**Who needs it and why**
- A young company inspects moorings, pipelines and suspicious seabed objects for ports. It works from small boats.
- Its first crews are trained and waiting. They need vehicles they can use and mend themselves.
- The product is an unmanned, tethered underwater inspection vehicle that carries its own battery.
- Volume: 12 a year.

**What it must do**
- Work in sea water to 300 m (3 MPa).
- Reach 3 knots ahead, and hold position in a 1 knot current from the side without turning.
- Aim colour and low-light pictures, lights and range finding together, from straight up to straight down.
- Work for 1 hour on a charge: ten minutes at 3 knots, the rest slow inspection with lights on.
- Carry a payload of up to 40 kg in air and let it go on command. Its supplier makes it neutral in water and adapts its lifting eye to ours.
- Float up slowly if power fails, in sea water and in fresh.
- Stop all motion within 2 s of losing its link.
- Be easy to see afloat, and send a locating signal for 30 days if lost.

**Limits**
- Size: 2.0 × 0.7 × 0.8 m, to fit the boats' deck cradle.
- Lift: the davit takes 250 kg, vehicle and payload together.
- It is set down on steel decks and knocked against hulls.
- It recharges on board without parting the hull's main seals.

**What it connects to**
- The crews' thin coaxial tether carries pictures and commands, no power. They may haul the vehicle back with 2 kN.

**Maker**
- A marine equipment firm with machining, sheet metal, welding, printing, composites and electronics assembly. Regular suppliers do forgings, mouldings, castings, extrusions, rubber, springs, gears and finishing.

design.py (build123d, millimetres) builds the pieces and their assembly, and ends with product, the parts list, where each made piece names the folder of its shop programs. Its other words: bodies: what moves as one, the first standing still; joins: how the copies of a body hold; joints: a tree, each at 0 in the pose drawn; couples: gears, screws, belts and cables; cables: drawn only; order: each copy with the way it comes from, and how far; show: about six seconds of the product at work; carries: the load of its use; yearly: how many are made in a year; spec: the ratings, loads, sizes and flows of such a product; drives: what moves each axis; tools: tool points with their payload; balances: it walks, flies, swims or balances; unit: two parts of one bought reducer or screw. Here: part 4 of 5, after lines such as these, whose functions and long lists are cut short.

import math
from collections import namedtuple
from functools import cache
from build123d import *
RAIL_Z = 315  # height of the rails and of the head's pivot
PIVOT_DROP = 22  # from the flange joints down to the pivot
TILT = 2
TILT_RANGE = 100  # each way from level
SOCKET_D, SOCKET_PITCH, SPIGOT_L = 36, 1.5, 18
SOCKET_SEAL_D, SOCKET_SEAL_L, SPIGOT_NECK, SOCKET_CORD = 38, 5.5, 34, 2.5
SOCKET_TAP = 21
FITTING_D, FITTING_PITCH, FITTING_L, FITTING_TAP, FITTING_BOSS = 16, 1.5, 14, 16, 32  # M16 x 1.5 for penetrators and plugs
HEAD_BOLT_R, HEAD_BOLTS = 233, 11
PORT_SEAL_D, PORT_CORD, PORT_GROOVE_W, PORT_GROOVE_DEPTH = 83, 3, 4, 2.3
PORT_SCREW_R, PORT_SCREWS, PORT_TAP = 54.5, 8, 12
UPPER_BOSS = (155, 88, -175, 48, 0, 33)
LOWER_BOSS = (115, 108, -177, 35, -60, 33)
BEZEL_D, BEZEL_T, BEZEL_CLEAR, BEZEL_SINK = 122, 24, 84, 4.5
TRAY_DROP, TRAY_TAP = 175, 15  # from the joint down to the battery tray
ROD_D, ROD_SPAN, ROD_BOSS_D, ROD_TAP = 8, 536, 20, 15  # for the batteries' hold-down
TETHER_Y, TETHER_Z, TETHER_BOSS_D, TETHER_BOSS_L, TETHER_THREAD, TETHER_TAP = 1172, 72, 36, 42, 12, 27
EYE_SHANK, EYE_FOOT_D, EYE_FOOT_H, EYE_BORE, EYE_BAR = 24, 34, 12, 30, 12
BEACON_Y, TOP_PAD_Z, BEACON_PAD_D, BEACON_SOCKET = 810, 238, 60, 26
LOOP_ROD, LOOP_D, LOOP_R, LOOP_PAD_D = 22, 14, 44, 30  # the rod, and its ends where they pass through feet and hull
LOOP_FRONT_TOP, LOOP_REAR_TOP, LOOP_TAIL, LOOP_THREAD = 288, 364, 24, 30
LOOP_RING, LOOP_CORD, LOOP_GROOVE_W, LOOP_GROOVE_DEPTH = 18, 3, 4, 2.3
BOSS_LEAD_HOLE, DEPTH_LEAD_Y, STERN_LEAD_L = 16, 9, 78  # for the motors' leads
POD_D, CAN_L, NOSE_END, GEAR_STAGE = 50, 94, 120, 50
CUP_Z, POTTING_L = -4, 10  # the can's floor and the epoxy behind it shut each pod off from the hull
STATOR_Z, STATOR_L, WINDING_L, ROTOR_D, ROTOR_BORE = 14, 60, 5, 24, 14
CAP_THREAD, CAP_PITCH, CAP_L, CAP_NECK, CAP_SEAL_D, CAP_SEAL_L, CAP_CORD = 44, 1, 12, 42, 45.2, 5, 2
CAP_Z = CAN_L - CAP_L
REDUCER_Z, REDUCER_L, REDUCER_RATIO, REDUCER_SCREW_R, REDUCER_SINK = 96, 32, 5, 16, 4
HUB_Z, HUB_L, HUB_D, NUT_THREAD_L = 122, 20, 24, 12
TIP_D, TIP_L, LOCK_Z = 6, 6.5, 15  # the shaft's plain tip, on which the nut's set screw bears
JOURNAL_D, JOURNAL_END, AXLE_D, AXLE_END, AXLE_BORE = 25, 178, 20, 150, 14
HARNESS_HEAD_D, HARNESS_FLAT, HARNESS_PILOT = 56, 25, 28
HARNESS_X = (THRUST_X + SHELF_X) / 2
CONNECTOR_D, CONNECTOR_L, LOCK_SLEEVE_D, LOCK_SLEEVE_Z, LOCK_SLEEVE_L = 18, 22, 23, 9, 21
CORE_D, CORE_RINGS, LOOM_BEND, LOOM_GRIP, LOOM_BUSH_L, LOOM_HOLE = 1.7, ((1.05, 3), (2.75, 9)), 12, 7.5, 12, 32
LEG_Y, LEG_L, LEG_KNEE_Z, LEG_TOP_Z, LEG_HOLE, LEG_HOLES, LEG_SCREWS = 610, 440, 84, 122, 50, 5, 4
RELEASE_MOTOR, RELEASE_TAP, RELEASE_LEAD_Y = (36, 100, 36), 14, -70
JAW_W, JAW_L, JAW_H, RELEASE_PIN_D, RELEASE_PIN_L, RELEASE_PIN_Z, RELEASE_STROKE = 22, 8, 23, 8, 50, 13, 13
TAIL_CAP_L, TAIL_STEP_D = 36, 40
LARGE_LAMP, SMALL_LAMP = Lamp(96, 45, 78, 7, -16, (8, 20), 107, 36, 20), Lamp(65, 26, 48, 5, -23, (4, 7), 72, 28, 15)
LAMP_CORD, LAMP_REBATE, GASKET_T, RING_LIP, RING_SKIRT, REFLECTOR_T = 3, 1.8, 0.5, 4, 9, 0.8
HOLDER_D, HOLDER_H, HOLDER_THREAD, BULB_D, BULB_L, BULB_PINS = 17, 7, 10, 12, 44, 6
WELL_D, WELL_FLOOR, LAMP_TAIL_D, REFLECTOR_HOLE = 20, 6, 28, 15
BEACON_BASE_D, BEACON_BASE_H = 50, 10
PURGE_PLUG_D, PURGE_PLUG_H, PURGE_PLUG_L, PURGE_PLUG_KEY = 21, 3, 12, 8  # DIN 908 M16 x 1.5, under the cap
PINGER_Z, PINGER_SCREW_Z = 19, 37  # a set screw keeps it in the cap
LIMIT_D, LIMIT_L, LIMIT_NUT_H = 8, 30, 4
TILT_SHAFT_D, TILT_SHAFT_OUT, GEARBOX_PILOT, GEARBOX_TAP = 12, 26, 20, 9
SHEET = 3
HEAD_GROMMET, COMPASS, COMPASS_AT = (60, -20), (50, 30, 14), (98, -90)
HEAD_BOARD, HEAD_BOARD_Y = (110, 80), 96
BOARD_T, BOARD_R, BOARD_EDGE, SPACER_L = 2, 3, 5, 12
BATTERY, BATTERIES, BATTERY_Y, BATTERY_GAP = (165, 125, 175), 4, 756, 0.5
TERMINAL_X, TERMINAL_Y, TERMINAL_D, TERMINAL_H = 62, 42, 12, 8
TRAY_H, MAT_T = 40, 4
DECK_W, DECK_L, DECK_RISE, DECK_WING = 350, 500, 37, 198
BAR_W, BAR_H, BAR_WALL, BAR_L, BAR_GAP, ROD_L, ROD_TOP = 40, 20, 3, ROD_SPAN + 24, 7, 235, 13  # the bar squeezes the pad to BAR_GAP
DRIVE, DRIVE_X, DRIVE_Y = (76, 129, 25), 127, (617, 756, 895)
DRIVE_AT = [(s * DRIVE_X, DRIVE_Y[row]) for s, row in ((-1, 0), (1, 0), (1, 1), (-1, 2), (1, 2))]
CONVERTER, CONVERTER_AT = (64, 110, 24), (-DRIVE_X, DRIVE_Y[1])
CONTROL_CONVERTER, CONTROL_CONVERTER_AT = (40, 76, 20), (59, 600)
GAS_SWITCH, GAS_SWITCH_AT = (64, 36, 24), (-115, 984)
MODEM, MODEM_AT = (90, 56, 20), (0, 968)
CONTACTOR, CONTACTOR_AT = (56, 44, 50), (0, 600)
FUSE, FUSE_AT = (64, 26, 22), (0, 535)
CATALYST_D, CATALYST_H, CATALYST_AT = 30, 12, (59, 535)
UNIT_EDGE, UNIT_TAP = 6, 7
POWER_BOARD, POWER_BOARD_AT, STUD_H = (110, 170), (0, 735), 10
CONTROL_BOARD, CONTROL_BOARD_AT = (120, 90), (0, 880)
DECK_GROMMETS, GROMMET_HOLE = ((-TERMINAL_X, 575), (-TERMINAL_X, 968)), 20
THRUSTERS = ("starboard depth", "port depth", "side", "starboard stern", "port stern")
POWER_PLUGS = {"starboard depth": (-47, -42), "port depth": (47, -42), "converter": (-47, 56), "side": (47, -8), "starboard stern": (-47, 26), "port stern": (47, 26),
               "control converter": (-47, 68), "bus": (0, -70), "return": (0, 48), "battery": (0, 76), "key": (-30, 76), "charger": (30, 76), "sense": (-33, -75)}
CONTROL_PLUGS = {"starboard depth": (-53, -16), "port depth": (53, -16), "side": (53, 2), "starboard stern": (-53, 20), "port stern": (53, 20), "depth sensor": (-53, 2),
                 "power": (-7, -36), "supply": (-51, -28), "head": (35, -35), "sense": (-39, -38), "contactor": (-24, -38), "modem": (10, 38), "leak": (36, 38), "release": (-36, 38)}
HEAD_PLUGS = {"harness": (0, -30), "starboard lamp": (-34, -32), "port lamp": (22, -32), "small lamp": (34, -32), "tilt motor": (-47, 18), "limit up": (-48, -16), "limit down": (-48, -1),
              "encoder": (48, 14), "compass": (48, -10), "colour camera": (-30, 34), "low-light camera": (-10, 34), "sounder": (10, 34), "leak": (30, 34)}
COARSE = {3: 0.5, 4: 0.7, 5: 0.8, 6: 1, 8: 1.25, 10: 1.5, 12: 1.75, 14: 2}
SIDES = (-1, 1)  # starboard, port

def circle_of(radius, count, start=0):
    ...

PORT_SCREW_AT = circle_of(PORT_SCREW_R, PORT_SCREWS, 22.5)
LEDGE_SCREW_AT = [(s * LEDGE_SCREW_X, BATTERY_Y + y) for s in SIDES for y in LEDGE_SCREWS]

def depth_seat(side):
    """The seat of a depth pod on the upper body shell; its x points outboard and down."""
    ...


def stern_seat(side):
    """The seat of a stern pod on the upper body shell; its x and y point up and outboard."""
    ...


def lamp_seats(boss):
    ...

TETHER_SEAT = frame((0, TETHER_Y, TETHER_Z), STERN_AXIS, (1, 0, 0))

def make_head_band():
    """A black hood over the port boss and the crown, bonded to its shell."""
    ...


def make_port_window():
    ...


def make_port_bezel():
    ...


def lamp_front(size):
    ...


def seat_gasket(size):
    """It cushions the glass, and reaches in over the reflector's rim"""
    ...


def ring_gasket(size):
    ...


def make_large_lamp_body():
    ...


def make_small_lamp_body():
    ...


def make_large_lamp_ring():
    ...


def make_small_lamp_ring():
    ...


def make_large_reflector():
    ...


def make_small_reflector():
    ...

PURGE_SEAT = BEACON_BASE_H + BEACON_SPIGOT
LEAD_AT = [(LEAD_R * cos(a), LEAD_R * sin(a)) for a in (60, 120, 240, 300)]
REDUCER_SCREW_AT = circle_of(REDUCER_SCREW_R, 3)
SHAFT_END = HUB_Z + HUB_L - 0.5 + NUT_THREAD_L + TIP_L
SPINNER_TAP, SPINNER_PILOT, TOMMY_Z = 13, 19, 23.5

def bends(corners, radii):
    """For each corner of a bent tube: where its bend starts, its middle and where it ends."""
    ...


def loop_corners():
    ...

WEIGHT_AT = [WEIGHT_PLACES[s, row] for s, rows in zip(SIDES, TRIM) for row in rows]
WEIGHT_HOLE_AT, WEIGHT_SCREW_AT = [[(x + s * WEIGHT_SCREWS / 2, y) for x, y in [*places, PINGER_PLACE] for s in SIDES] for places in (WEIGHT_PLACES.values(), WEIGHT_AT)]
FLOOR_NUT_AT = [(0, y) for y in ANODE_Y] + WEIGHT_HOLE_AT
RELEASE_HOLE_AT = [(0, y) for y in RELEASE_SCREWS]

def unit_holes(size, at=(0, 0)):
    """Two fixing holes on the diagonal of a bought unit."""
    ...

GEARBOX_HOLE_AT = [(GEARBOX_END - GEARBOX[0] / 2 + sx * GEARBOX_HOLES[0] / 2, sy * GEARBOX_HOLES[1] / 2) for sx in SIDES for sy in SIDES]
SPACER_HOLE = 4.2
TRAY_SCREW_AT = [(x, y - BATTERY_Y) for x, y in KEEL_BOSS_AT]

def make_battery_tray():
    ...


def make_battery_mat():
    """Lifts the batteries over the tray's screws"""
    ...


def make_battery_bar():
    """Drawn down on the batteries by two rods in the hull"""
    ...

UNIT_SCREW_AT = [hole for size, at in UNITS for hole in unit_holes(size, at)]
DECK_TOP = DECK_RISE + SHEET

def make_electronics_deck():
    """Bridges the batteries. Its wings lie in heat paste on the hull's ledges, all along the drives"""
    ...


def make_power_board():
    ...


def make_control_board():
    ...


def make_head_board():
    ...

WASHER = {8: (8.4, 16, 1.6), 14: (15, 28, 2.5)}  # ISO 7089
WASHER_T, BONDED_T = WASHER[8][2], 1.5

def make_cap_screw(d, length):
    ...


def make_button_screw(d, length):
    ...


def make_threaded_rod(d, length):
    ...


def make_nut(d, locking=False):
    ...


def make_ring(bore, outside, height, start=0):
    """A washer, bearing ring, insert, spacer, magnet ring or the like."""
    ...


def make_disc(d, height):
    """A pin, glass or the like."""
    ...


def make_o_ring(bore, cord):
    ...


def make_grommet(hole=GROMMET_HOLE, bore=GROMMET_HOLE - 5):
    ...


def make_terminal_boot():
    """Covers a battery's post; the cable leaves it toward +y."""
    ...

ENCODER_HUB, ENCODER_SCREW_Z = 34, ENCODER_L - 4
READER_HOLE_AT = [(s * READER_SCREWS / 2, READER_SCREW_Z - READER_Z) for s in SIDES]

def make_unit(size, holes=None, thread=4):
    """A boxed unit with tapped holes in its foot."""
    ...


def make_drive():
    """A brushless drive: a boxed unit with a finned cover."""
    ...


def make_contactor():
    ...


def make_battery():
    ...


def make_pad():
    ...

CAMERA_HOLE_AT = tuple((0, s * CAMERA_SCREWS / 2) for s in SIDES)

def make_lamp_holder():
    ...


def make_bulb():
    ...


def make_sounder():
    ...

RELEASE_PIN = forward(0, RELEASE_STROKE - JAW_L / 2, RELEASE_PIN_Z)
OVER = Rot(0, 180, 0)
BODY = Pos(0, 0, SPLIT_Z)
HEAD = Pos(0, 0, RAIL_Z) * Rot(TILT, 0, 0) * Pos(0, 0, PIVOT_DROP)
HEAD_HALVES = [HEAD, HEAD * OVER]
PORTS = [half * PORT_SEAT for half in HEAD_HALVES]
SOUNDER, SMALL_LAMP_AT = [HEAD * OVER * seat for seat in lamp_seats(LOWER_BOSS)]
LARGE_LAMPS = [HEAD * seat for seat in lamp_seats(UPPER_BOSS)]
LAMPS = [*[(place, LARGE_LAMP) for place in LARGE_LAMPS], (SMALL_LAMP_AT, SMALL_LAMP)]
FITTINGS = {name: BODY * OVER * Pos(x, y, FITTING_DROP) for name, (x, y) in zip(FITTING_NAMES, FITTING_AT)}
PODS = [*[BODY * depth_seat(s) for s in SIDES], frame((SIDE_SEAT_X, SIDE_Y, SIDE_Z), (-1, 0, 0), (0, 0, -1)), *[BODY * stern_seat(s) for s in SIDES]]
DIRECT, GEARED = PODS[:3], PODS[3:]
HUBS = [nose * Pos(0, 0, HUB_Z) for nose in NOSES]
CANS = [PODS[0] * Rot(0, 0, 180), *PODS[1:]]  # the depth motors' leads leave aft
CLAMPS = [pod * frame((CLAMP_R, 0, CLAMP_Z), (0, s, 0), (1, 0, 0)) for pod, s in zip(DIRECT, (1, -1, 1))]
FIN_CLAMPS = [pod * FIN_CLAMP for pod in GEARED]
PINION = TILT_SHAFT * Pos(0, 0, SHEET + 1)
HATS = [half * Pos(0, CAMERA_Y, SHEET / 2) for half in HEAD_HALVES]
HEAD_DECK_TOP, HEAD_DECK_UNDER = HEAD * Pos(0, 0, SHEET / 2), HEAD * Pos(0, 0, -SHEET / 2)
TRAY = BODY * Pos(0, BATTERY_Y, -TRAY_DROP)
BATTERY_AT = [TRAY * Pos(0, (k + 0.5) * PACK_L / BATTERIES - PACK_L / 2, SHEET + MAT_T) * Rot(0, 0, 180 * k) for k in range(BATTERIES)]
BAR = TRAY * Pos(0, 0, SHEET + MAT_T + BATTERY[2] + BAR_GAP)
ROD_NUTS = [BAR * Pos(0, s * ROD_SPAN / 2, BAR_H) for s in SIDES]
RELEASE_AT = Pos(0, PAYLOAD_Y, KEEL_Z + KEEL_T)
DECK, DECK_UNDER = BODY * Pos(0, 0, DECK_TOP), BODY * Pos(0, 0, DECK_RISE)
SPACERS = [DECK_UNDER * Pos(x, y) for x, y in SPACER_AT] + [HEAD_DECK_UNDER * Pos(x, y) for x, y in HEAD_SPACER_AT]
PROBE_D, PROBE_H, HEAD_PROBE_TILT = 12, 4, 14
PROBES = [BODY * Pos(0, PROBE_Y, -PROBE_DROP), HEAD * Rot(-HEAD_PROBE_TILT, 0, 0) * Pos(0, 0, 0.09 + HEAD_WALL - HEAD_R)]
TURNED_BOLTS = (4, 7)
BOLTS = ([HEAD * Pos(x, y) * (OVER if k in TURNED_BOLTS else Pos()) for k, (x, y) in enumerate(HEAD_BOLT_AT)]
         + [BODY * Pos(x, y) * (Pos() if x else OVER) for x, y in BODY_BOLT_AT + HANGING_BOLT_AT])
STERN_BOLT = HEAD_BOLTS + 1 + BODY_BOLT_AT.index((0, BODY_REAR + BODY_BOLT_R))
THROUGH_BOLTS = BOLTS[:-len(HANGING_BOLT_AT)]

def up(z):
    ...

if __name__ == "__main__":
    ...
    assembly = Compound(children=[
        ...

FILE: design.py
        HEAD_DECK_UNDER * Pos(0, HEAD_BOARD_Y, SPACER_L) * make_head_board(),  # Head board-1

        *[half * make_head_band() for half in HEAD_HALVES],  # Head band
        *[port * up(-PORT_GROOVE_DEPTH / 2) * make_o_ring(PORT_SEAL_D + 1, PORT_CORD) for port in PORTS],  # Window seal
        *[port * make_port_window() for port in PORTS],  # Port window
        *[port * make_port_bezel() for port in PORTS],  # Port bezel
        *[port * Pos(x, y, BEZEL_T - BEZEL_SINK) * make_cap_screw(4, 30) for port in PORTS for x, y in PORT_SCREW_AT],  # Bezel screw
        *[lamp * make_large_lamp_body() for lamp in LARGE_LAMPS],  # Large lamp body
        *[lamp * make_large_lamp_ring() for lamp in LARGE_LAMPS],  # Large lamp ring
        *[lamp * up(LARGE_LAMP.floor + REFLECTOR_T) * make_large_reflector() for lamp in LARGE_LAMPS],  # Large reflector
        *[lamp * seat_gasket(LARGE_LAMP) for lamp in LARGE_LAMPS],  # Large seat gasket
        *[lamp * up(LARGE_LAMP.length + GASKET_T) * make_disc(LARGE_LAMP.d - 2, LARGE_LAMP.glass) for lamp in LARGE_LAMPS],  # Large lamp glass
        *[lamp * ring_gasket(LARGE_LAMP) for lamp in LARGE_LAMPS],  # Large ring gasket
        *[lamp * up(LARGE_LAMP.length + (GASKET_T - LAMP_REBATE) / 2) * make_o_ring(LARGE_LAMP.d - 8, LAMP_CORD) for lamp in LARGE_LAMPS],  # Large lamp seal
        SMALL_LAMP_AT * make_small_lamp_body(),  # Small lamp body-1
        SMALL_LAMP_AT * make_small_lamp_ring(),  # Small lamp ring-1
        SMALL_LAMP_AT * up(SMALL_LAMP.floor + REFLECTOR_T) * make_small_reflector(),  # Small reflector-1
        SMALL_LAMP_AT * seat_gasket(SMALL_LAMP),  # Small seat gasket-1
        SMALL_LAMP_AT * up(SMALL_LAMP.length + GASKET_T) * make_disc(SMALL_LAMP.d - 2, SMALL_LAMP.glass),  # Small lamp glass-1
        SMALL_LAMP_AT * ring_gasket(SMALL_LAMP),  # Small ring gasket-1
        SMALL_LAMP_AT * up(SMALL_LAMP.length + (GASKET_T - LAMP_REBATE) / 2) * make_o_ring(SMALL_LAMP.d - 8, LAMP_CORD),  # Small lamp seal-1
        *[lamp * up(size.well) * make_lamp_holder() for lamp, size in LAMPS],  # Lamp holder
        *[lamp * up(size.well + HOLDER_H) * make_bulb() for lamp, size in LAMPS],  # Bulb
        SOUNDER * make_sounder(),  # Echo sounder-1

        TRAY * make_battery_tray(),  # Battery tray-1
        *[TRAY * Pos(x, y, SHEET) * make_button_screw(6, 16) for x, y in TRAY_SCREW_AT],  # Tray screw
        TRAY * up(SHEET) * make_battery_mat(),  # Battery mat-1
        *[place * make_battery() for place in BATTERY_AT],  # Battery
        *[place * Pos(s * TERMINAL_X, TERMINAL_Y, BATTERY[2]) * Rot(0, 0, 90 - 90 * s) * make_terminal_boot() for place in BATTERY_AT for s in SIDES],  # Terminal boot
        BAR * make_pad(),  # Battery pad-1
        BAR * make_battery_bar(),  # Battery bar-1
        *[place * up(ROD_TOP) * make_threaded_rod(ROD_D, ROD_L) for place in ROD_NUTS],  # Battery rod
        *[place * make_ring(*WASHER[ROD_D]) for place in ROD_NUTS],  # Rod washer
        *[place * up(WASHER_T) * make_nut(ROD_D, True) for place in ROD_NUTS],  # Rod nut
        BODY * make_electronics_deck(),  # Electronics deck-1
        *[BODY * Pos(x, y, SHEET) * make_button_screw(6, 16) for x, y in LEDGE_SCREW_AT],  # Deck screw
        *[DECK * Pos(*at) * make_drive() for at in DRIVE_AT],  # Thruster drive
        DECK * Pos(*CONVERTER_AT) * make_unit(CONVERTER),  # Converter-1
        DECK * Pos(*CONTROL_CONVERTER_AT) * make_unit(CONTROL_CONVERTER),  # Control converter-1
        DECK * Pos(*GAS_SWITCH_AT) * make_unit(GAS_SWITCH),  # Gas switch-1
        DECK * Pos(*MODEM_AT) * make_unit(MODEM),  # Tether modem-1
        DECK * Pos(*CONTACTOR_AT) * make_contactor(),  # Contactor-1
        DECK * Pos(*FUSE_AT) * make_unit(FUSE),  # Main fuse-1
        DECK * Pos(*CATALYST_AT) * make_disc(CATALYST_D, CATALYST_H),  # Catalyst-1
        *[DECK_UNDER * Pos(x, y) * OVER * make_button_screw(4, 8) for x, y in UNIT_SCREW_AT],  # Unit screw
        *[place * make_ring(3, SPACER_HOLE, SPACER_L) for place in SPACERS],  # Board spacer
        *[place * up(SPACER_L + BOARD_T) * make_cap_screw(3, 8) for place in SPACERS],  # Board screw
        DECK_UNDER * Pos(*POWER_BOARD_AT, SPACER_L) * make_power_board(),  # Power board-1
        DECK_UNDER * Pos(*CONTROL_BOARD_AT, SPACER_L) * make_control_board(),  # Control board-1
        *[place * make_grommet() for place in [DECK_UNDER * Pos(*at) for at in DECK_GROMMETS] + [HEAD_DECK_UNDER * Pos(*HEAD_GROMMET)]],  # Grommet
        HEAD_DECK_UNDER * make_grommet(LOOM_HOLE, LOOM_GRIP),  # Loom grommet-1
        *[place * make_disc(PROBE_D, PROBE_H) for place in PROBES],  # Leak probe
    ])


# ---- The product
def copies(name, *numbers):
    return [f"{name}-{n}" for n in numbers]


def every(name, count, first=1):
    return copies(name, *range(first, first + count))


def one(*names):
    return [f"{name}-1" for name in names]


def xyz(vector):
    return [round(v, 3) for v in vector]


def point(place, x=0, y=0, z=0):
    return xyz((place * Pos(x, y, z)).position)


def way(place, x=0, y=0, z=1):
    return [round(v, 6) for v in (place * Pos(x, y, z)).position - place.position]


def thread(male, d, pitch, start, end, place=Pos()):
    return {"male": male, "d": d, "pitch": pitch, "from": point(place, z=start), "to": point(place, z=end)}


def holes(d, places, depth):
    return [thread(False, d, COARSE[d], 0, depth, Pos(*at)) for at in places]


def made(name, material, finish, threads=None):
    folder = name.lower().replace(" ", "_").replace("-", "_")
    return {name: {"folder": folder, "material": material, "finish": finish, **({"threads": threads} if threads else {})}}


def bought(name, what, finish="stainless steel", material=None, grams=None, threads=None):
    more = {"material": material, "grams": grams, "threads": threads}
    return {name: {"bought": what, "finish": finish, **{key: value for key, value in more.items() if value}}}


def standard(what, *names):
    return {name: {"bought": what, "finish": "stainless steel", "material": STAINLESS} for name in names}


def steel(what, *names, material="spring steel"):
    return {name: {"bought": what, "finish": "steel", "material": material} for name in names}


def rubber(name, what, material="rubber NBR"):
    return bought(name, what, "black rubber", material)


STAINLESS, CASTING, ALUMINIUM, BENT = "stainless steel 316", "aluminium A356", "aluminium 6061-T6", "aluminium 5052-H32"
ORANGE, POLISHED, BLACK = "#f4480c paint", "polished stainless steel", "black plastic"
SPIGOT = [thread(True, SOCKET_D, SOCKET_PITCH, -SPIGOT_L, -SOCKET_SEAL_L)]
PLUG = [thread(True, CAP_THREAD, CAP_PITCH, CAP_Z, CAN_L - CAP_SEAL_L)]
FITTING = [thread(True, FITTING_D, FITTING_PITCH, -FITTING_L, 0)]


def sockets(*seats, depth=SOCKET_TAP):
    return [thread(False, SOCKET_D, SOCKET_PITCH, -SOCKET_SEAL_L, -depth, seat) for seat in seats]


def mouth(end):
    return [thread(False, CAP_THREAD, CAP_PITCH, end - CAP_SEAL_L, end - CAP_L)]


def tip_thread(shift):
    return [thread(True, 8, COARSE[8], HUB_Z + HUB_L + 2 + shift, SHAFT_END - TIP_L + shift)]


def lamp_threads(size):
    body = SPIGOT + [thread(True, size.d, 1.5, size.length - 13, size.length - LAMP_REBATE), thread(False, HOLDER_THREAD, 1, size.well, size.well - WELL_FLOOR)]
    return body, [thread(False, size.d, 1.5, lamp_front(size) - size.ring_l + 1, size.length - 2)]


def gasket(name, size):
    return bought(name, f"aramid fibre sight glass gasket {size} x {GASKET_T}", "grey", "aramid fibre", 1)


def fitting(name, what, grams):
    return bought(name, what, material=STAINLESS, grams=grams, threads=FITTING)


def unit(name, what, size, grams, finish="black paint", material="aluminium"):
    return bought(name, what, finish, material, grams, holes(4, unit_holes(size), UNIT_TAP))


DIRECT_MOTOR = "frameless brushless motor 42 x 60, 48 V, 1.0 N m (2.0 peak), 1800 rpm, 5 A, Hall sensors"
STERN_MOTOR = "frameless brushless motor 42 x 60, 48 V, 1.05 N m (1.5 peak), 7500 rpm, 19 A, Hall sensors"
REDUCER = "planetary reducer 42 mm, 5:1, 7.5 N m, with flatted bores"
WORM_MOTOR = "worm gear motor 24 V 1.7 A, 10 rpm, 6 N m, with a friction torque limiter set to 7.5 N m, 70 x 52, shaft 12 mm in ball bearings"
PIN_RELEASE = "subsea pin release with gear motor and screw, oil-filled, 60 bar, 24 V 30 W, sprung shut, hand override, pin 8 mm, stroke 13 mm, pulls 1000 N at 10 mm/s, holds 4 kN"
ANODE = "zinc disc anode 50 x 11 with a steel core, hole 6.6"

PIECES = {
    **made("Lower body shell", CASTING, ORANGE),
    **made("Upper body shell", CASTING, ORANGE, sockets(*map(depth_seat, SIDES), *map(stern_seat, SIDES), Pos(0, BEACON_Y, TOP_PAD_Z))),
    **made("Lower head shell", CASTING, ORANGE, sockets(*lamp_seats(LOWER_BOSS))),
    **made("Upper head shell", CASTING, ORANGE, sockets(*lamp_seats(UPPER_BOSS))),
    **made("Head band", "PA12", BLACK),
    **made("Port window", "acrylic", "clear"),
    **made("Port bezel", ALUMINIUM, "black paint"),
    **made("Large lamp body", STAINLESS, POLISHED, lamp_threads(LARGE_LAMP)[0]),
    **made("Large lamp ring", STAINLESS, POLISHED, lamp_threads(LARGE_LAMP)[1]),
    **made("Large reflector", "aluminium 1050-H14", "polished aluminium"),
    **made("Small lamp body", STAINLESS, POLISHED, lamp_threads(SMALL_LAMP)[0]),
    **made("Small lamp ring", STAINLESS, POLISHED, lamp_threads(SMALL_LAMP)[1]),
    **made("Small reflector", "aluminium 1050-H14", "polished aluminium"),
    **made("Starboard rail", STAINLESS, POLISHED),
    **made("Port rail", STAINLESS, POLISHED),
    **made("Rail lug", STAINLESS, POLISHED),
    **made("Rail joiner", STAINLESS, POLISHED),
    **made("Thruster hanger", STAINLESS, "stainless steel"),
    **made("Tail cap", STAINLESS, "stainless steel", sockets(Pos(), depth=SPIGOT_L + 0.5) + [thread(False, FITTING_D, FITTING_PITCH, -TAIL_CAP_L, -SOCKET_TAP - 0.5)]),
    **made("Stand-off", STAINLESS, POLISHED),
    **made("Leg plate", STAINLESS, "stainless steel"),
    **made("Keel", BENT, "black paint"),
    **made("Trim weight", STAINLESS, "black paint"),
    **made("Lifting loop", STAINLESS, POLISHED, [thread(True, LOOP_D, COARSE[LOOP_D], z, z + LOOP_THREAD, Pos(x, y)) for x, y, z in loop_corners()[::3]]),
    **made("Loop foot", STAINLESS, POLISHED),
    **made("Beacon base", STAINLESS, POLISHED, SPIGOT + [thread(True, SOCKET_D, SOCKET_PITCH, BEACON_BASE_H + SOCKET_SEAL_L, PURGE_SEAT),
                                                         thread(False, FITTING_D, FITTING_PITCH, PURGE_SEAT, PURGE_SEAT - FITTING_TAP)]),
    **made("Beacon cap", "acetal (POM)", "#4a5558 plastic", sockets(OVER, depth=PINGER_Z - 2.5)),
    **made("Pinger holder", "acetal (POM)", BLACK),
    **made("Motor can", ALUMINIUM, "anodised aluminium", SPIGOT + mouth(CAN_L)),
    **made("Gear case", ALUMINIUM, "anodised aluminium", PLUG + mouth(CAN_L + GEAR_STAGE)),
    **made("Pod nose", ALUMINIUM, "anodised aluminium", PLUG),
    **made("Seal support", STAINLESS, "stainless steel"),
    **made("Direct shaft", STAINLESS, "stainless steel", tip_thread(0)),
    **made("Motor shaft", STAINLESS, "stainless steel"),
    **made("Propeller shaft", STAINLESS, "stainless steel", tip_thread(GEAR_STAGE)),
    **made("Right small propeller", STAINLESS, POLISHED),
    **made("Left small propeller", STAINLESS, POLISHED),
    **made("Right stern propeller", STAINLESS, POLISHED),
    **made("Left stern propeller", STAINLESS, POLISHED),
    **made("Spinner nut", STAINLESS, POLISHED, holes(8, [(0, 0)], SPINNER_TAP)),
    **made("Spoked guard", "PA12", BLACK),
    **made("Guard stay", STAINLESS, "stainless steel"),
    **made("Stern fins", "PA12", ORANGE),
    **made("Port stern fins", "PA12", ORANGE),
    **made("Stern ring", "acetal (POM)", BLACK),
    **made("Keyed trunnion", STAINLESS, POLISHED),
    **made("Hollow trunnion", STAINLESS, POLISHED),
    **made("Trunnion peg", STAINLESS, POLISHED),
    **made("Trunnion bush", "acetal (POM)", "light grey plastic"),
    **made("Set collar", "phosphor bronze", "bronze"),
    **made("Tilt wheel", "phosphor bronze", "bronze"),
    **made("Tilt pinion", "stainless steel 303", "stainless steel"),
    **made("Head deck", STAINLESS, "stainless steel"),
    **made("Camera bracket", BENT, "aluminium"),
    **made("Counterweight", "brass C360", "brass"),
    **made("Battery tray", BENT, "aluminium"),
    **made("Battery mat", "rubber EPDM", "black rubber"),
    **made("Battery bar", "aluminium 6063-T6", "aluminium"),
    **made("Electronics deck", "aluminium 1050-H14", "aluminium"),
    **made("Power board", "FR4", "green"),
    **made("Control board", "FR4", "green"),
    **made("Head board", "FR4", "green"),

    **standard("ISO7380 M8x40", "Flange bolt"),
    **standard("ISO7089 M8", "Bolt washer", "Nut washer", "Rod washer"),
    **standard("ISO7040 M8", "Flange nut", "Rod nut"),
    **standard("ROD M8x235", "Battery rod"),
    **standard("ISO7380 M10x25", "Keel screw"),
    **standard("ISO7089 M14", "Loop washer"),
    **standard("ISO7040 M14", "Loop nut"),
    **standard("ISO4035 M8x1", "Switch nut"),
    **standard("ISO7380 M6x35", "Joiner screw", "Trunnion screw"),
    **standard("ISO4762 M6x55", "Weight screw"),
    **standard("ISO7380 M6x25", "Anode screw"),
    **standard("ISO7380 M6x20", "Hull anode screw"),
    **standard("ISO7380 M6x16", "Tray screw", "Leg screw", "Release screw", "Deck screw"),
    **standard("ISO7380 M6x12", "Head deck screw", "Counterweight screw"),
    **standard("ISO4762 M6x12", "Stop post"),
    **standard("ISO7040 M6", "Joiner nut", "Stop nut"),
    **standard("ISO4026 M6x10", "Collar screw"),
    **standard("CLINCH M6", "Keel nut", "Floor nut"),
    **standard("ISO4762 M5x30", "Clamp screw"),
    **standard("ISO7040 M5", "Clamp nut", "Fin nut"),
    **standard("ISO7380 M5x10", "Stay screw", "Tilt motor screw"),
    **standard("ISO4762 M5x40", "Fin screw"),
    **standard("ISO4762 M4x30", "Bezel screw"),
    **standard("ISO4762 M4x20", "Ring screw"),
    **standard("ISO4762 M4x16", "Bracket screw"),
    **standard("ISO10511 M4", "Bracket nut"),
    **standard("ISO7380 M4x8", "Camera screw", "Compass screw", "Unit screw"),
    **standard("ISO4026 M4x6", "Encoder screw", "Pinion screw", "Pinger screw"),
    **standard("ISO4026 M4x4", "Spinner screw"),
    **standard("ISO4762 M3x16", "Reducer screw"),
    **standard("ISO4762 M3x8", "Reader screw", "Board screw"),
    **standard("STANDOFF M3x12", "Board spacer"),
    **standard("INSERT M5x8", "Large insert"),
    **standard("INSERT M4x8", "Small insert"),
    **standard("ISO2338 4x16", "Drive pin"),
    **standard("ISO2338 6x28", "Trunnion pin"),
    **standard("ISO2338 8x16", "Flange dowel"),
    **steel("hardened dowel pin 8 m6 x 20, steel, ISO 8734", "Stop pin", "Limit pin", material="hardened steel, 60 HRC"),
    **steel("parallel key DIN6885 A 6 x 6 x 20, steel C45", "Wheel key", material="steel C45"),
    **steel("shaft circlip DIN 471 20 x 1.2, groove 19 x 1.3", "Wheel circlip"),
    **steel("shaft circlip DIN 471 12 x 1, groove 11.5 x 1.1", "Shaft circlip"),
    **steel("bore circlip DIN 472 28 x 1.2, groove 29.4 x 1.3", "Bore circlip"),
    **steel("BEARING 698", "Motor bearing inner", "Motor bearing outer", material="bearing steel 100Cr6"),
    **steel("BEARING 6001", "Nose bearing inner", "Nose bearing outer", material="bearing steel 100Cr6"),
    # A bonded seal is drawn as one ring: its inner third is the rubber lip
    **standard("bonded seal M16, 16.7 x 24 x 1.5, nitrile, 400 bar", "Fitting seal"),
    **rubber("Body seal", "O-ring 680 x 5.33, vulcanised from cord, nitrile 70 Shore A"),
    **rubber("Head seal", "O-ring 412 x 5.33, vulcanised from cord, nitrile 70 Shore A"),
    **rubber("Loop seal", f"ORING {LOOP_RING}x{LOOP_CORD}"),
    **rubber("Socket seal", "ORING 33.5x2.5"),
    **rubber("Pod seal", "ORING 41.5x2"),
    **rubber("Journal seal", "ORING 20.5x2.5"),
    **rubber("Bush seal", "ORING 30.5x2"),
    **rubber("Window seal", "ORING 84x3"),
    **rubber("Large lamp seal", "ORING 88x3", "silicone"),
    **rubber("Small lamp seal", "ORING 57x3", "silicone"),
    **rubber("Lip seal", "high-pressure rotary shaft seal 12 x 22 x 7, 40 bar, sea water"),
    **rubber("Pressure seal", "high-pressure rotary shaft seal 12 x 26 x 8, 40 bar, sea water"),
    **rubber("Grommet", "rubber grommet for a 20 mm hole in 3 mm sheet"),
    **rubber("Loom grommet", "split rubber grommet for a 32 mm hole in 3 mm sheet, grips 8 mm"),
    **rubber("Loom bush", "split rubber strain relief bush for a 14 mm bore, grips 8 mm"),
    **rubber("Terminal boot", "push-on insulating boot for a 12 mm battery post"),
    **rubber("Battery pad", "self-adhesive EPDM foam strip 36 x 10, 60 kPa", "foam"),
    **gasket("Large seat gasket", "74 x 88"),
    **gasket("Large ring gasket", "88 x 94"),
    **gasket("Small seat gasket", "44 x 57"),
    **gasket("Small ring gasket", "57 x 63"),
    **bought("Lead potting", "two-part epoxy potting resin for subsea penetrators, 100 bar", BLACK, "epoxy resin", 9),

    **bought("Direct stator", DIRECT_MOTOR, "copper", "laminated silicon steel", 430),
    **bought("Direct rotor", DIRECT_MOTOR, "nickel", "steel ring with neodymium magnets", 135),
    **bought("Stern stator", STERN_MOTOR, "copper", "laminated silicon steel", 430),
    **bought("Stern rotor", STERN_MOTOR, "nickel", "steel ring with neodymium magnets", 135),
    **bought("Reducer case", REDUCER, "steel", "steel", 210, holes(3, [(x, y, REDUCER_Z) for x, y in REDUCER_SCREW_AT], 8)),
    **bought("Reducer sun", REDUCER, "steel", "steel", 10),
    **bought("Reducer carrier", REDUCER, "steel", "steel", 50),
    **bought("Tilt motor", WORM_MOTOR, "zinc alloy", "zinc alloy", 950, holes(5, GEARBOX_HOLE_AT, -GEARBOX_TAP)),
    **bought("Tilt motor shaft", WORM_MOTOR, "steel", "steel", 58),
    **bought("Payload release", PIN_RELEASE, material=STAINLESS, grams=950, threads=holes(6, RELEASE_HOLE_AT, RELEASE_TAP)),
    **bought("Release pin", PIN_RELEASE, material=STAINLESS, grams=20),
    **bought("Encoder ring", "magnetic encoder ring 51, bore 20, absolute", "blackened steel", "steel", 170,
             [thread(False, 4, COARSE[4], AXLE_D / 2, ENCODER_HUB / 2, up(ENCODER_SCREW_Z) * Rot(-90, 0, 0))]),
    **bought("Encoder reader", "absolute magnetic encoder reader, 18 bit, SSI, 5 V", "zinc", "zinc die casting", 32, holes(3, READER_HOLE_AT, UNIT_TAP)),
    **bought("Limit switch", "inductive proximity switch M8 x 1 x 30, flush, 2 mm, 24 V, PNP, normally closed", "nickel", "brass", 12, [thread(True, LIMIT_D, 1, 0, LIMIT_L)]),
    **bought("Colour camera", "colour video camera with zoom lens, 24 V 6 W", "#303836 paint", "aluminium", 480, holes(4, CAMERA_HOLE_AT, UNIT_TAP)),
    **bought("Low-light camera", "low-light video camera with wide lens, 24 V 4 W", "#303836 paint", "aluminium", 450, holes(4, CAMERA_HOLE_AT, UNIT_TAP)),
    **unit("Compass", "tilt-compensated compass module, 5 V, serial", COMPASS, 30),
    **bought("Echo sounder", "echo sounder 500 kHz, 300 m, 24 V, M36 x 1.5 stem", BLACK, "acetal (POM)", 330, SPIGOT),
    **bought("Large lamp glass", "toughened borosilicate sight glass 94 x 20, DIN 7080 glass, 35 bar", "clear", "glass", 310),
    **bought("Small lamp glass", "toughened borosilicate sight glass 63 x 15, DIN 7080, 40 bar", "clear", "glass", 104),
    **bought("Lamp holder", "ceramic lamp holder G6.35 with M10 x 1 nipple", "white", "ceramic", 6, [thread(True, HOLDER_THREAD, 1, -8, 0)]),
    **bought("Bulb", "halogen bulb G6.35, 24 V 50 W, 12 x 44", "clear", "glass", 2),
    **bought("Pinger", "self-contained acoustic pinger 69 kHz, 155 dB, starts in water, runs 90 days, 50 bar, 20 x 35", "grey plastic", "epoxy resin", 22),
    **bought("Leak probe", "self-adhesive leak probe, two electrodes", "blue plastic", "ABS", 1),
    **fitting("Penetrator", "cable gland penetrator M16 x 1.5 with compression seal, cable 8 mm, 60 bar", 55),
    **bought("Harness connector", "subsea bulkhead connector M16 x 1.5, 12 ways of 10 A, with PTFE tails, 60 bar open-faced", material=STAINLESS, grams=70,
             threads=FITTING + [thread(True, CONNECTOR_D, 1, LOCK_SLEEVE_Z - 2, CONNECTOR_L)]),
    **bought("Harness plug", "subsea elbow plug, 12 ways of 10 A, keyed, with locking sleeve, moulded on its jumper, 60 bar", BLACK, "acetal (POM)", 45,
             [thread(False, CONNECTOR_D, 1, LOCK_SLEEVE_Z, CONNECTOR_L)]),
    **bought("Tether eye", "swivel eye bolt M12 x 24, stainless 316, 500 kg in any direction", material=STAINLESS, grams=200,
             threads=[thread(True, TETHER_THREAD, COARSE[TETHER_THREAD], -EYE_SHANK, 0)]),
    **fitting("Depth sensor", "pressure sensor 40 bar, M16 x 1.5, 5 V", 55),
    **fitting("Key switch", "magnetic key switch M16 x 1.5, 60 V 10 A, 60 bar", 80),
    **fitting("Tether connector", "coaxial bulkhead connector M16 x 1.5, 60 bar", 110),
    **fitting("Charge socket", "bulkhead socket with pressure cap M16 x 1.5, 60 V 10 A, 60 bar", 95),
    **fitting("Relief valve", "subsea relief valve M16 x 1.5, one-way: opens outward at 0.5 bar, stays shut against 60 bar from outside", 60),
    **fitting("Purge port", "subsea vent and vacuum port M16 x 1.5 with a screw cap on two O-rings, 60 bar", 75),
    **bought("Purge plug", "screw plug DIN908 M16x1.5, stainless steel, hexagon socket 8", material=STAINLESS, grams=24,
             threads=[thread(True, FITTING_D, FITTING_PITCH, -PURGE_PLUG_L, 0)]),
    **fitting("Vent plug", "screw plug DIN910 M16x1.5, stainless steel", 45),
    **bought("Head anode", ANODE, "zinc", "zinc", 150),
    **bought("Body anode", ANODE, "zinc", "zinc", 150),
    **bought("Keel anode", ANODE, "zinc", "zinc", 150),
    **bought("Catalyst", "hydrogen recombining catalyst 30 x 12, self-adhesive", "grey plastic", "ABS", 10),
    **bought("Battery", "sealed lead-acid AGM battery 12 V 24 Ah, 165 x 125 x 175", "dark grey plastic", "ABS", 9000),
    **unit("Thruster drive", "four-quadrant brushless drive 60 V, 25 A, 40 A peak, Hall inputs, enable input, plug-in terminals", DRIVE, 290, "blue anodised aluminium"),
    **unit("Converter", "DC converter 48 V to 24 V, 12.5 A, 300 W, soft start, constant-current limit", CONVERTER, 330, "aluminium"),
    **unit("Control converter", "DC converter 48 V to 24 V, 3.1 A, 75 W, soft start", CONTROL_CONVERTER, 110, "aluminium"),
    **unit("Gas switch", "hydrogen and heat cut-out with solid-state relay, 60 V 15 A, opens at 1 % or 45 C", GAS_SWITCH, 70),
    **unit("Tether modem", "coaxial tether modem, two differential video inputs, RS-485, fail-safe run contact 1 A, 24 V 5 W", MODEM, 130),
    **unit("Contactor", "sealed DC contactor 100 A, coil 24 V 4 W, brass inserts in its foot", CONTACTOR, 190, BLACK, "PA6-GF30"),
    **unit("Main fuse", "MIDI fuse 80 A 58 V in its holder, brass inserts in its foot", FUSE, 45, BLACK, "PA6-GF30"),
}

BOLT_COUNT, NUT_COUNT = len(BOLTS), len(THROUGH_BOLTS)
STATORS = every("Direct stator", 3) + every("Stern stator", 2)
ROTORS = every("Direct rotor", 3) + every("Stern rotor", 2)
ROTOR_SHAFTS = every("Direct shaft", 3) + every("Motor shaft", 2)
SHAFTS = every("Direct shaft", 3) + every("Propeller shaft", 2)
PROPELLERS = ["Right small propeller-1", "Left small propeller-1", "Right small propeller-2", "Right stern propeller-1", "Left stern propeller-1"]
RAILS, TRUNNION_NAMES = one("Starboard rail", "Port rail"), one("Keyed trunnion", "Hollow trunnion")
HEAD_SHELLS, CAMERAS = one("Upper head shell", "Lower head shell"), one("Colour camera", "Low-light camera")
LAMP_PARTS = [[f"Large {part}-{n}" if n < 3 else f"Small {part}-1" for part in ("lamp body", "reflector", "seat gasket", "lamp seal", "lamp glass", "ring gasket", "lamp ring")]
              for n in (1, 2, 3)]

*BODY_SEALS, TAIL_SEAL, VENT_SEAL, PURGE_SEAL, HARNESS_SEAL = every("Fitting seal", len(FITTINGS) + 4)
FINS = one("Stern fins", "Port stern fins")


def pod_parts(n, *names):
    return [f"{name}-{n}" for name in names]


BODIES = {
    "frame": ["Lower body shell-1"],
    "head": [
        *HEAD_SHELLS, *CAMERAS, *[part for lamp in LAMP_PARTS for part in lamp],
        *one("Head seal", "Head deck", "Tilt motor", "Stop post", "Stop nut", "Encoder reader", "Compass", "Counterweight", "Head board", "Echo sounder", "Vent plug", "Head anode",
             "Hull anode screw", "Loom grommet"),
        *[c for name in ("Flange bolt", "Bolt washer", "Nut washer", "Flange nut") for c in every(name, HEAD_BOLTS)],
        *[c for name in ("Trunnion bush", "Bush seal", "Limit switch", "Reader screw", "Camera bracket", "Compass screw", "Counterweight screw", "Head band",
                         "Window seal", "Port window", "Port bezel", "Flange dowel") for c in every(name, 2)],
        *[c for name in ("Head deck screw", "Tilt motor screw", "Bracket screw", "Bracket nut", "Camera screw", "Switch nut") for c in every(name, 4)],
        *every("Bezel screw", 2 * PORT_SCREWS), *every("Lamp holder", 3), *every("Bulb", 3), *every("Socket seal", 4, 6), VENT_SEAL,
        *every("Board spacer", 4, 9), *every("Board screw", 4, 9), "Grommet-3", "Leak probe-2"],
    "tilt pinion": one("Tilt pinion", "Tilt motor shaft", "Pinion screw"),
    "release pin": one("Release pin"),
    **{f"{name} propeller": [SHAFTS[k], PROPELLERS[k], *pod_parts(k + 1, "Nose bearing inner", "Shaft circlip", "Drive pin", "Spinner nut", "Spinner screw"),
                             *([ROTORS[k], f"Motor bearing inner-{k + 1}"] if k < 3 else [f"Reducer carrier-{k - 2}"])] for k, name in enumerate(THRUSTERS)},
    **{f"{THRUSTERS[k]} rotor": [ROTOR_SHAFTS[k], ROTORS[k], f"Reducer sun-{k - 2}", *copies("Motor bearing inner", k + 1, k + 3)] for k in (3, 4)},
}

# Cans, gear cases and noses (30 N m, by strap wrench), lamps, the beacon's base, hull fittings, set screws and all screws in tapped holes go in with medium thread locker;
# The flange laps, and every stainless face on a casting or the keel, are bedded in barrier paste
JOINS = [
    # TIG welds; those of the loop's feet run all round and are tight
    *[[rail, part, "weld"] for k, rail in enumerate(RAILS) for part in (f"Leg plate-{k + 1}", f"Rail lug-{k + 1}", *every("Stand-off", 2, 2 * k + 1))],
    ["Starboard rail-1", "Trunnion peg-1", "weld"], ["Thruster hanger-1", "Rail joiner-1", "weld"], ["Thruster hanger-1", "Tail cap-1", "weld"],
    *[[foot, "Lifting loop-1", "weld"] for foot in every("Loop foot", 2)],
    # Clinched into the sheet
    *[[nut, "Keel-1", "press"] for nut in every("Keel nut", 2 * LEG_SCREWS) + every("Floor nut", len(FLOOR_NUT_AT))],
    *[[f"Board spacer-{n}", "Electronics deck-1" if n < 9 else "Head deck-1", "press"] for n in range(1, 13)],
    # Knurled inserts, melted in
    *[[f"Large insert-{n}", f"Spoked guard-{n}", "press"] for n in (1, 2)],
    *[[insert, FINS[n - 1], "press"] for n in (1, 2) for insert in every("Small insert", 3, 3 * n - 2)],
    # Plugged into the holders' spring contacts
    *[[f"Bulb-{n}", f"Lamp holder-{n}", "press"] for n in (1, 2, 3)],
    # Pressed in; a bush is also caught between the shell and its trunnion's collar, a drive pin in its propeller
    *[[bush, "Lower head shell-1", "press"] for bush in every("Trunnion bush", 2)],
    *[[pin, "Tilt wheel-1", "press"] for pin in every("Stop pin", 2) + every("Limit pin", 2)],
    ["Trunnion pin-1", "Keyed trunnion-1", "press"], ["Loom bush-1", "Hollow trunnion-1", "press"],
    *[[f"Flange dowel-{n}", "Lower head shell-1" if n < 3 else "Lower body shell-1", "press"] for n in range(1, 5)],
    *[[f"Motor bearing inner-{n + 5}", f"Motor shaft-{n}", "press"] for n in (1, 2)],
    *[join for k, n in enumerate(range(1, 6)) for join in (
        [f"Motor bearing inner-{n}", ROTOR_SHAFTS[k], "press"], [f"Nose bearing inner-{n}", SHAFTS[k], "press"], [f"Drive pin-{n}", SHAFTS[k], "press"],
        [f"Nose bearing outer-{n}", f"Pod nose-{n}", "press"], [f"Lip seal-{n}", f"Pod nose-{n}", "press"], [f"Pressure seal-{n}", f"Pod nose-{n}", "press"])],
    *[[boot, f"Battery-{k // 2 + 1}", "press"] for k, boot in enumerate(every("Terminal boot", 2 * BATTERIES))],
    # Bonded with epoxy, or self-adhesive
    *[join for k in range(5) for join in ([STATORS[k], f"Motor can-{k + 1}", "glue"], [ROTORS[k], ROTOR_SHAFTS[k], "glue"])],
    *[[f"Lead potting-{n}", f"Motor can-{n}", "glue"] for n in range(1, 6)],
    *[[f"Head band-{k + 1}", shell, "glue"] for k, shell in enumerate(HEAD_SHELLS)],
    ["Battery pad-1", "Battery bar-1", "glue"], ["Catalyst-1", "Electronics deck-1", "glue"],
    ["Leak probe-1", "Lower body shell-1", "glue"], ["Leak probe-2", "Lower head shell-1", "glue"],
    *[[guard, f"Pod nose-{k + 1}", "clamp"] for k, guard in enumerate(every("Spoked guard", 3) + FINS)],
]

JOINTS = [
    {"name": "tilt", "type": "hinge", "on": "frame", "moves": "head", "at": [0, 0, RAIL_Z], "axis": [1, 0, 0], "range": [-TILT_RANGE - TILT, TILT_RANGE - TILT]},
    {"name": "tilt pinion", "type": "hinge", "on": "head", "moves": "tilt pinion", "at": point(PINION), "axis": [1, 0, 0]},
    *[{"name": name, "type": "hinge", "on": "frame", "moves": f"{name} propeller", "at": point(hub), "axis": way(hub)} for name, hub in zip(THRUSTERS, HUBS)],
    *[{"name": f"{name} rotor", "type": "hinge", "on": "frame", "moves": f"{name} rotor", "at": point(pod, z=STATOR_Z), "axis": way(pod)} for name, pod in zip(THRUSTERS[3:], GEARED)],
    {"name": "release", "type": "slide", "on": "frame", "moves": "release pin", "at": point(RELEASE_AT * RELEASE_PIN), "axis": [0, -1, 0], "range": [0, RELEASE_STROKE]},
]


def put(names, direction=None, travel=40):
    names = [names] if isinstance(names, str) else list(names)
    return {"put": names, **({"from": list(direction), "travel": travel} if direction else {})}


def group(name, steps, direction, travel):
    return [{"group": name, "steps": steps}, put(f"@{name}", direction, travel)]


def stretched(names):
    """O-rings are stretched and circlips sprung into their grooves"""
    return {**put(names), "in_place": "opened"}


ABOVE, BELOW, AFT = (0, 0, 1), (0, 0, -1), (0, 1, 0)
HEAD_UP, HEAD_DOWN, HEAD_FRONT = way(HEAD), way(HEAD, z=-1), way(HEAD, 0, -1, 0)


def rail_steps(k):
    out, inward_ = (SIDES[k], 0, 0), (-SIDES[k], 0, 0)
    steps = [put(RAILS[k]), put(every("Stand-off", 2, 2 * k + 1), inward_, 30), put(f"Leg plate-{k + 1}", inward_, 30), put(f"Rail lug-{k + 1}", BELOW, 20)]
    steps += [] if k else [put("Trunnion peg-1", inward_, 30)]
    return [*group(f"side {k + 1}", steps, out, 330), put(every("Leg screw", LEG_SCREWS, LEG_SCREWS * k + 1), out, 20)]


def pivot_steps(k):
    """A bush and its trunnion go into the lower head shell on the bench."""
    n, out = k + 1, (SIDES[k], 0, 0)
    stub = [put(TRUNNION_NAMES[k]), stretched(every("Journal seal", 2, 2 * k + 1))]
    # The connector's tails are drawn through with their contacts crimped on, and get their housing once; it passes collar, encoder ring and deck
    stub += [put(HARNESS_SEAL, BELOW, 10), put("Harness connector-2", BELOW, 25), put("Loom bush-1", (-1, 0, 0), 20)] if k else []
    return [*group(f"bush {n}", [put(f"Trunnion bush-{n}"), stretched(f"Bush seal-{n}")], out, 70), *group(f"trunnion {n}", stub, out, 110),
            put(f"Set collar-{n}", (-SIDES[k], 0, 0), 50), put(f"Collar screw-{n}", ABOVE, 15)]


def pod_steps(k):
    """A sealed pod, built aside. Its one cable leaves on the axis, and turns with it, loose, while it is screwed in."""
    n, g, pod = k + 1, k - 2, PODS[k]
    front, rear = way(pod), way(pod, z=-1)
    bearing = lambda name, number: pod_parts(number, f"{name} bearing inner", f"{name} bearing outer")
    nose = [put(f"Pod nose-{n}"), stretched(f"Pod seal-{n}"), *[put(part, front, 30) for part in pod_parts(n, "Lip seal", "Seal support", "Pressure seal")]]
    nose_end = [put(bearing("Nose", n), front, 90), stretched(f"Shaft circlip-{n}"), *group(f"nose {n}", nose, front, 90), stretched(f"Bore circlip-{n}")]
    motor = [STATORS[k], ROTORS[k]]
    rotor = [*nose_end, put(motor, rear, 90)] if k < 3 else [put(motor, front, 170), put(bearing("Motor", n + 2), front, 90)]
    rotor = [put(ROTOR_SHAFTS[k]), *rotor, put(bearing("Motor", n), rear, 20)]
    steps = [put(f"Motor can-{n}"), *group(f"rotor {n}", rotor, front, 110), {**put(f"Lead potting-{n}"), "in_place": "poured"}]
    if k >= 3:
        case = [put(f"Gear case-{g}"), stretched(f"Pod seal-{n + 2}"), put(pod_parts(g, "Reducer case", "Reducer sun", "Reducer carrier"), front, 60), put(every("Reducer screw", 3, 3 * g - 2), rear, 30)]
        steps += [*group(f"reducer {n}", case, front, 40), *group(f"shaft {n}", [put(SHAFTS[k]), *nose_end], front, 50)]
    return group(f"pod {n}", [*steps, put(f"Drive pin-{n}", way(pod, 0, 1, 0), 20), stretched(f"Socket seal-{n}")], front, 70)


def propeller_steps(k):
    """A pod's guard and propeller."""
    n, g, pod, front = k + 1, k - 2, PODS[k], way(PODS[k])
    if k < 3:
        guard = [put(f"Spoked guard-{n}")] + ([put(f"Large insert-{n}", BELOW, 15)] if k < 2 else [])
        guard += [put(f"Clamp screw-{n}", way(CLAMPS[k]), 30), put(f"Clamp nut-{n}", way(CLAMPS[k], z=-1), 9)]
        steps = [put(f"Guard stay-{n}", ABOVE, 60), put(f"Stay screw-{n + 2}", ABOVE, 15)] if k < 2 else []
        steps += group(f"guard {n}", guard, front, 75) + ([put(f"Stay screw-{n}", BELOW, 15)] if k < 2 else [])
    else:
        clamp = FIN_CLAMPS[g - 1]
        fins = [put(FINS[g - 1]), put(f"Fin nut-{g}", way(clamp, 1, 0, 0), 15), put(every("Small insert", 3, 3 * g - 2), front, 15)]
        screw = {"put": [f"Fin screw-{g}"], "path": [way(clamp, z=55), way(pod, z=120)]}
        steps = [*group(f"fins {n}", fins, front, 340), screw, put(f"Stern ring-{g}", front, 60), put(every("Ring screw", 3, 3 * g - 2), front, 40)]
    return steps + [put(PROPELLERS[k], front, 50), put(f"Spinner nut-{n}", front, 25), put(f"Spinner screw-{n}", way(pod, 1, 0, 0), 10)]


def lamp_steps(k):
    body, reflector, *front = LAMP_PARTS[k]
    steps = [put(body), *[put(part, HEAD_FRONT, 80) for part in (f"Lamp holder-{k + 1}", reflector, f"Bulb-{k + 1}", *front)], stretched(f"Socket seal-{k + 6}")]
    return group(f"lamp {k + 1}", steps, HEAD_FRONT, 30)


def bolt_steps(numbers, over, clear):
    """The nuts come in from the side, that far from the flange."""
    steps = [put(copies("Bolt washer", *numbers), over, 8), put(copies("Flange bolt", *numbers), over, 45)]
    for side in SIDES:
        nuts = [n for n in numbers if n <= NUT_COUNT and (BOLTS[n - 1].position.X > 0) == (side > 0)]
        steps += [{"put": copies(name, *nuts), "path": [xyz(Vector(over) * -clear), [side * 350, 0, 0]]} for name in ("Nut washer", "Flange nut") if nuts]
    return steps


ORDER = [
    put("Lower body shell-1"),
    put(BODY_SEALS, BELOW, 10),
    put([*every("Penetrator", 2), *one("Harness connector", "Depth sensor", "Key switch", "Tether connector", "Charge socket", "Relief valve", "Purge port")], BELOW, 25),
    put("Body anode-1", BELOW, 15), put("Hull anode screw-2", BELOW, 25),
    put("Leak probe-1", ABOVE, 230), put(every("Flange dowel", 2, 3), ABOVE, 15),
    *group("keel", [put("Keel-1"), put(every("Keel nut", LEG_SCREWS), (1, 0, 0), 10), put(every("Keel nut", LEG_SCREWS, LEG_SCREWS + 1), (-1, 0, 0), 10),
                    put(every("Floor nut", len(FLOOR_NUT_AT)), ABOVE, 10), put(every("Keel anode", 2), BELOW, 10), put(every("Anode screw", 2), BELOW, 25),
                    put(one("Payload release", "Release pin"), ABOVE, 60), put(every("Release screw", 2), BELOW, 20)], BELOW, 70),
    put(every("Keel screw", 4), BELOW, 30),
    *rail_steps(1),
    *group("lower head", [put("Lower head shell-1"), put("Leak probe-2", HEAD_UP, 220), put(every("Flange dowel", 2), HEAD_UP, 15), *pivot_steps(0), *pivot_steps(1)], ABOVE, 250),
    *group("stern bow", [put("Rail joiner-1"), put("Thruster hanger-1", (1, 0, 0), 80), put("Tail cap-1", (-1, 0, 0), 20)], (-1, 0, 0), 60),
    *rail_steps(0),
    put(every("Joiner screw", 2), ABOVE, 45), put(every("Joiner nut", 2), BELOW, 15), put("Trunnion pin-1", AFT, 35), put("Trunnion screw-1", BELOW, 40),
    {"put": ["Harness plug-1"], "path": [[0, 0, -16], [0, -25, 0], [0, -100, 60], [250, 0, 0]]}, put("Harness plug-2", BELOW, 60),
    # The side pod's cable is fed through the open tail cap; its gland slides on over the cable afterwards
    *pod_steps(2), put(TAIL_SEAL, (1, 0, 0), 10), put("Penetrator-3", (1, 0, 0), 25),

    put("Wheel key-1", AFT, 15),
    *group("wheel", [put("Tilt wheel-1"), put(every("Stop pin", 2) + every("Limit pin", 2), (1, 0, 0), 20)], (1, 0, 0), 40),
    stretched("Wheel circlip-1"), put("Encoder ring-1", (-1, 0, 0), 30), put("Encoder screw-1", ABOVE, 20),
    *lamp_steps(2), *group("sounder", [put("Echo sounder-1"), stretched("Socket seal-9")], HEAD_FRONT, 30),
    *group("head deck", [
        put("Head deck-1"), put(every("Board spacer", 4, 9), HEAD_UP, 15), put(["Grommet-3", "Loom grommet-1"], HEAD_UP, 15),
        put(every("Limit switch", 2), (1, 0, 0), 15), put(every("Switch nut", 2), (1, 0, 0), 30), put(every("Switch nut", 2, 3), (-1, 0, 0), 10),
        put("Stop post-1", (-1, 0, 0), 20), put("Stop nut-1", (1, 0, 0), 30),
        put("Encoder reader-1", (1, 0, 0), 15), put(every("Reader screw", 2), (-1, 0, 0), 15),
        put(one("Tilt motor", "Tilt motor shaft"), (1, 0, 0), 40), put(every("Tilt motor screw", 4), (-1, 0, 0), 15),
        put("Tilt pinion-1", (-1, 0, 0), 30), put("Pinion screw-1", way(PINION, 1, 0, 0), 12),
        put("Compass-1", HEAD_UP, 20), put(every("Compass screw", 2), HEAD_DOWN, 15),
        put("Counterweight-1", HEAD_DOWN, 20), put(every("Counterweight screw", 2), HEAD_UP, 20),
        put("Head board-1", HEAD_UP, 20), put(every("Board screw", 4, 9), HEAD_UP, 15),
        *[step for k, hat in enumerate(HATS) for step in group(f"camera {k + 1}", [put(f"Camera bracket-{k + 1}"), put(CAMERAS[k], way(hat), 20),
                                                                                    put(every("Camera screw", 2, 2 * k + 1), way(hat, z=-1), 15)], way(hat), 30)],
        put(every("Bracket screw", 4), HEAD_UP, 25), put(every("Bracket nut", 4), HEAD_DOWN, 15)], HEAD_UP, 160),
    put(every("Head deck screw", 4), HEAD_UP, 20),
    *group("upper head", [put("Upper head shell-1"), *lamp_steps(0), *lamp_steps(1), stretched("Head seal-1")], HEAD_UP, 160),
    *bolt_steps([k + 1 for k in range(HEAD_BOLTS) if k not in TURNED_BOLTS], HEAD_UP, 45),
    *bolt_steps([k + 1 for k in TURNED_BOLTS], HEAD_DOWN, 14),
    *[step for k, port in enumerate(PORTS) for step in (
        put(f"Head band-{k + 1}", HEAD_FRONT, 280), put(f"Window seal-{k + 1}", HEAD_FRONT, 50), put(f"Port window-{k + 1}", HEAD_FRONT, 50), put(f"Port bezel-{k + 1}", HEAD_FRONT, 50),
        put(every("Bezel screw", PORT_SCREWS, PORT_SCREWS * k + 1), HEAD_FRONT, 45))],
    put(VENT_SEAL, HEAD_UP, 10), put("Vent plug-1", HEAD_UP, 25), put("Head anode-1", HEAD_DOWN, 15), put("Hull anode screw-1", HEAD_DOWN, 25),

    put("Battery tray-1", ABOVE, 200), put(every("Tray screw", 4), ABOVE, 25), put("Battery mat-1", ABOVE, 200),
    *[put(battery, ABOVE, 200) for battery in every("Battery", BATTERIES)],
    put(every("Terminal boot", 2 * BATTERIES), ABOVE, 15), put(every("Battery rod", 2), ABOVE, 200),
    *group("hold-down", [put("Battery bar-1"), put("Battery pad-1", BELOW, 20)], ABOVE, 50), put(every("Rod washer", 2), ABOVE, 20), put(every("Rod nut", 2), ABOVE, 20),
    *group("electronics", [
        put("Electronics deck-1"), put(every("Board spacer", 8), ABOVE, 15), put(every("Grommet", 2), ABOVE, 15),
        put([*every("Thruster drive", 5), *one("Converter", "Control converter", "Tether modem", "Contactor", "Main fuse", "Gas switch", "Catalyst")], ABOVE, 20),
        put(every("Unit screw", len(UNIT_SCREW_AT)), BELOW, 15),
        put(one("Power board", "Control board"), ABOVE, 30), put(every("Board screw", 8), ABOVE, 15)], ABOVE, 60),
    put(every("Deck screw", len(LEDGE_SCREW_AT)), ABOVE, 20),
    put("Body seal-1", ABOVE, 110),
    *group("upper body", [
        put("Upper body shell-1"),
        put(every("Loop seal", 2), ABOVE, 10), *group("loop", [put("Lifting loop-1"), put(every("Loop foot", 2), BELOW, 80)], ABOVE, 90),
        put(every("Loop washer", 2), BELOW, 25), put(every("Loop nut", 2), BELOW, 25),
        *[step for k in (0, 1, 3, 4) for step in pod_steps(k)],
        *group("beacon base", [put("Beacon base-1"), stretched(every("Socket seal", 2, 10))], ABOVE, 30)], ABOVE, 130),
    *bolt_steps([n for n in range(HEAD_BOLTS + 1, BOLT_COUNT + 1) if n != STERN_BOLT], ABOVE, 45), *bolt_steps([STERN_BOLT], BELOW, 14),
    put("Tether eye-1", way(TETHER_SEAT), 30), put(PURGE_SEAL, ABOVE, 10), put("Purge plug-1", ABOVE, 20),
    *group("beacon", [put("Beacon cap-1"), put("Pinger-1", BELOW, 60), put("Pinger screw-1", (1, 0, 0), 10)], ABOVE, 30),
    *[step for k in range(5) for step in propeller_steps(k)],
    put(every("Trim weight", len(WEIGHT_AT)), BELOW, 30),
    *group("lower pinger", [put("Pinger holder-1"), put("Pinger-2", ABOVE, 40)], BELOW, 30),
    put(every("Weight screw", len(WEIGHT_SCREW_AT)), BELOW, 60),
]


def at(place, *points):
    return [(place * Pos(*p)).position for p in points]


def cable(d, colour, corners, body="frame", fixed=0, radii=None):
    """A cable round its corners, bent to these radii or to three diameters; so many of its first points stay on the frame."""
    marks = [(corners[0], corners[1] - corners[0])]
    for (start, middle, end), corner in zip(bends(corners, radii or [3.1 * d] * len(corners)), corners[1:]):
        marks += [(start, corner - start), (middle, end - start), (end, end - corner)]
    marks.append((corners[-1], corners[-1] - corners[-2]))
    return {"d": d, "finish": f"{colour} rubber", "through": [["frame" if k < fixed else body, xyz(p), xyz(v.normalized())] for k, (p, v) in enumerate(marks)]}


def over(start, end, height, *via):
    """Up from one terminal, across at that height and down to the next."""
    return [start, (*start[:2], height), *[(*p, height) for p in via], (*end[:2], height), end]


def in_body(d, colour, points):
    return cable(d, colour, at(BODY, *points))


def in_head(d, colour, points):
    return cable(d, colour, at(HEAD, *points), "head")


def plugs(places, centre, z):
    return {name: (centre[0] + x, centre[1] + y, z + SPACER_L + BOARD_T) for name, (x, y) in places.items()}


def on_top(size, centre, x=0, y=0):
    """A terminal on a unit of the deck; x counts outboard."""
    return centre[0] + math.copysign(1, centre[0]) * x, centre[1] + y, DECK_TOP + size[2]


def post(k, side, y):
    return -side * TERMINAL_X, BATTERY_AT[k].position.Y + (-1) ** k * TERMINAL_Y + y * TERMINAL_D / 2, SHEET + MAT_T + BATTERY[2] + TERMINAL_H / 2 + 0.5 - TRAY_DROP


def motor_lead(k, lead):
    """A phase or the Hall sensors' lead, from the winding through the can's floor to its soldered splice in the potting."""
    return cable(3, "blue" if lead else "grey", at(CANS[k], (*LEAD_AT[lead], STATOR_Z - WINDING_L), (*LEAD_AT[lead], CUP_Z)))


def pigtail(k):
    """Phases and Hall wires from a hull pod's potting to the plug on its drive; the loop lets the upper shell hang 300 above the lower."""
    start, end = (0, 0, CUP_Z - POTTING_L), on_top(DRIVE, DRIVE_AT[k], 30, -50)
    side = math.copysign(1, end[0])
    if k < 2:
        d, out, loop = 5, (0, 21, -42), [(side * 60, 440, -60), (side * 120, 470, -60), (side * 140, 480, 100)]
    else:
        d, out, loop = 8, (0, 0, -STERN_LEAD_L - 12), [(side * 130, 980, 105), (side * 95, 720, 130), (end[0], 720, 100)]
    return cable(d, "blue", at(CANS[k], start, out) + at(BODY, *loop, (*end[:2], 100), end))


def harness_core(colour, dy, dz):
    """From the trunnion's connector along the tilt axis, where it twists over 140 between bush and grommet, and up to the head board.

    Red feeds the lamps, orange the tilt motor and brown the electronics, and the three black ones are their returns.
    The data (yellow) and each picture (white, blue) have a twisted pair, drawn straight and without the sleeve
    """
    x, y, z = HEAD_PLUG["harness"]
    corners = (at(Pos(0, 0, RAIL_Z), (HARNESS_X + dz, dy, FITTING_L - BONDED_T - HARNESS_FLAT), (HARNESS_X + dz, dy, dz))
               + at(HEAD, *over((dz, dy, dz - PIVOT_DROP), (x + dz, y - dy, z), 45 - dy)))
    return cable(CORE_D, colour, corners, "head", 4, [LOOM_BEND + offset for offset in (dz, -dz, -dy, -dy)])


def from_below(start, plug, k):
    """From the lower half of the head through the deck's second grommet, beside three others."""
    x, y = [middle + offset for middle, offset in zip(HEAD_GROMMET, circle_of(4, 4)[k])]
    return [*start, *over((x, y, -55), HEAD_PLUG[plug], 54 + 4 * k)]


POWER_PLUG, CONTROL_PLUG = plugs(POWER_PLUGS, POWER_BOARD_AT, DECK_RISE + STUD_H), plugs(CONTROL_PLUGS, CONTROL_BOARD_AT, DECK_RISE)
HEAD_PLUG = plugs(HEAD_PLUGS, (0, HEAD_BOARD_Y), -SHEET / 2)
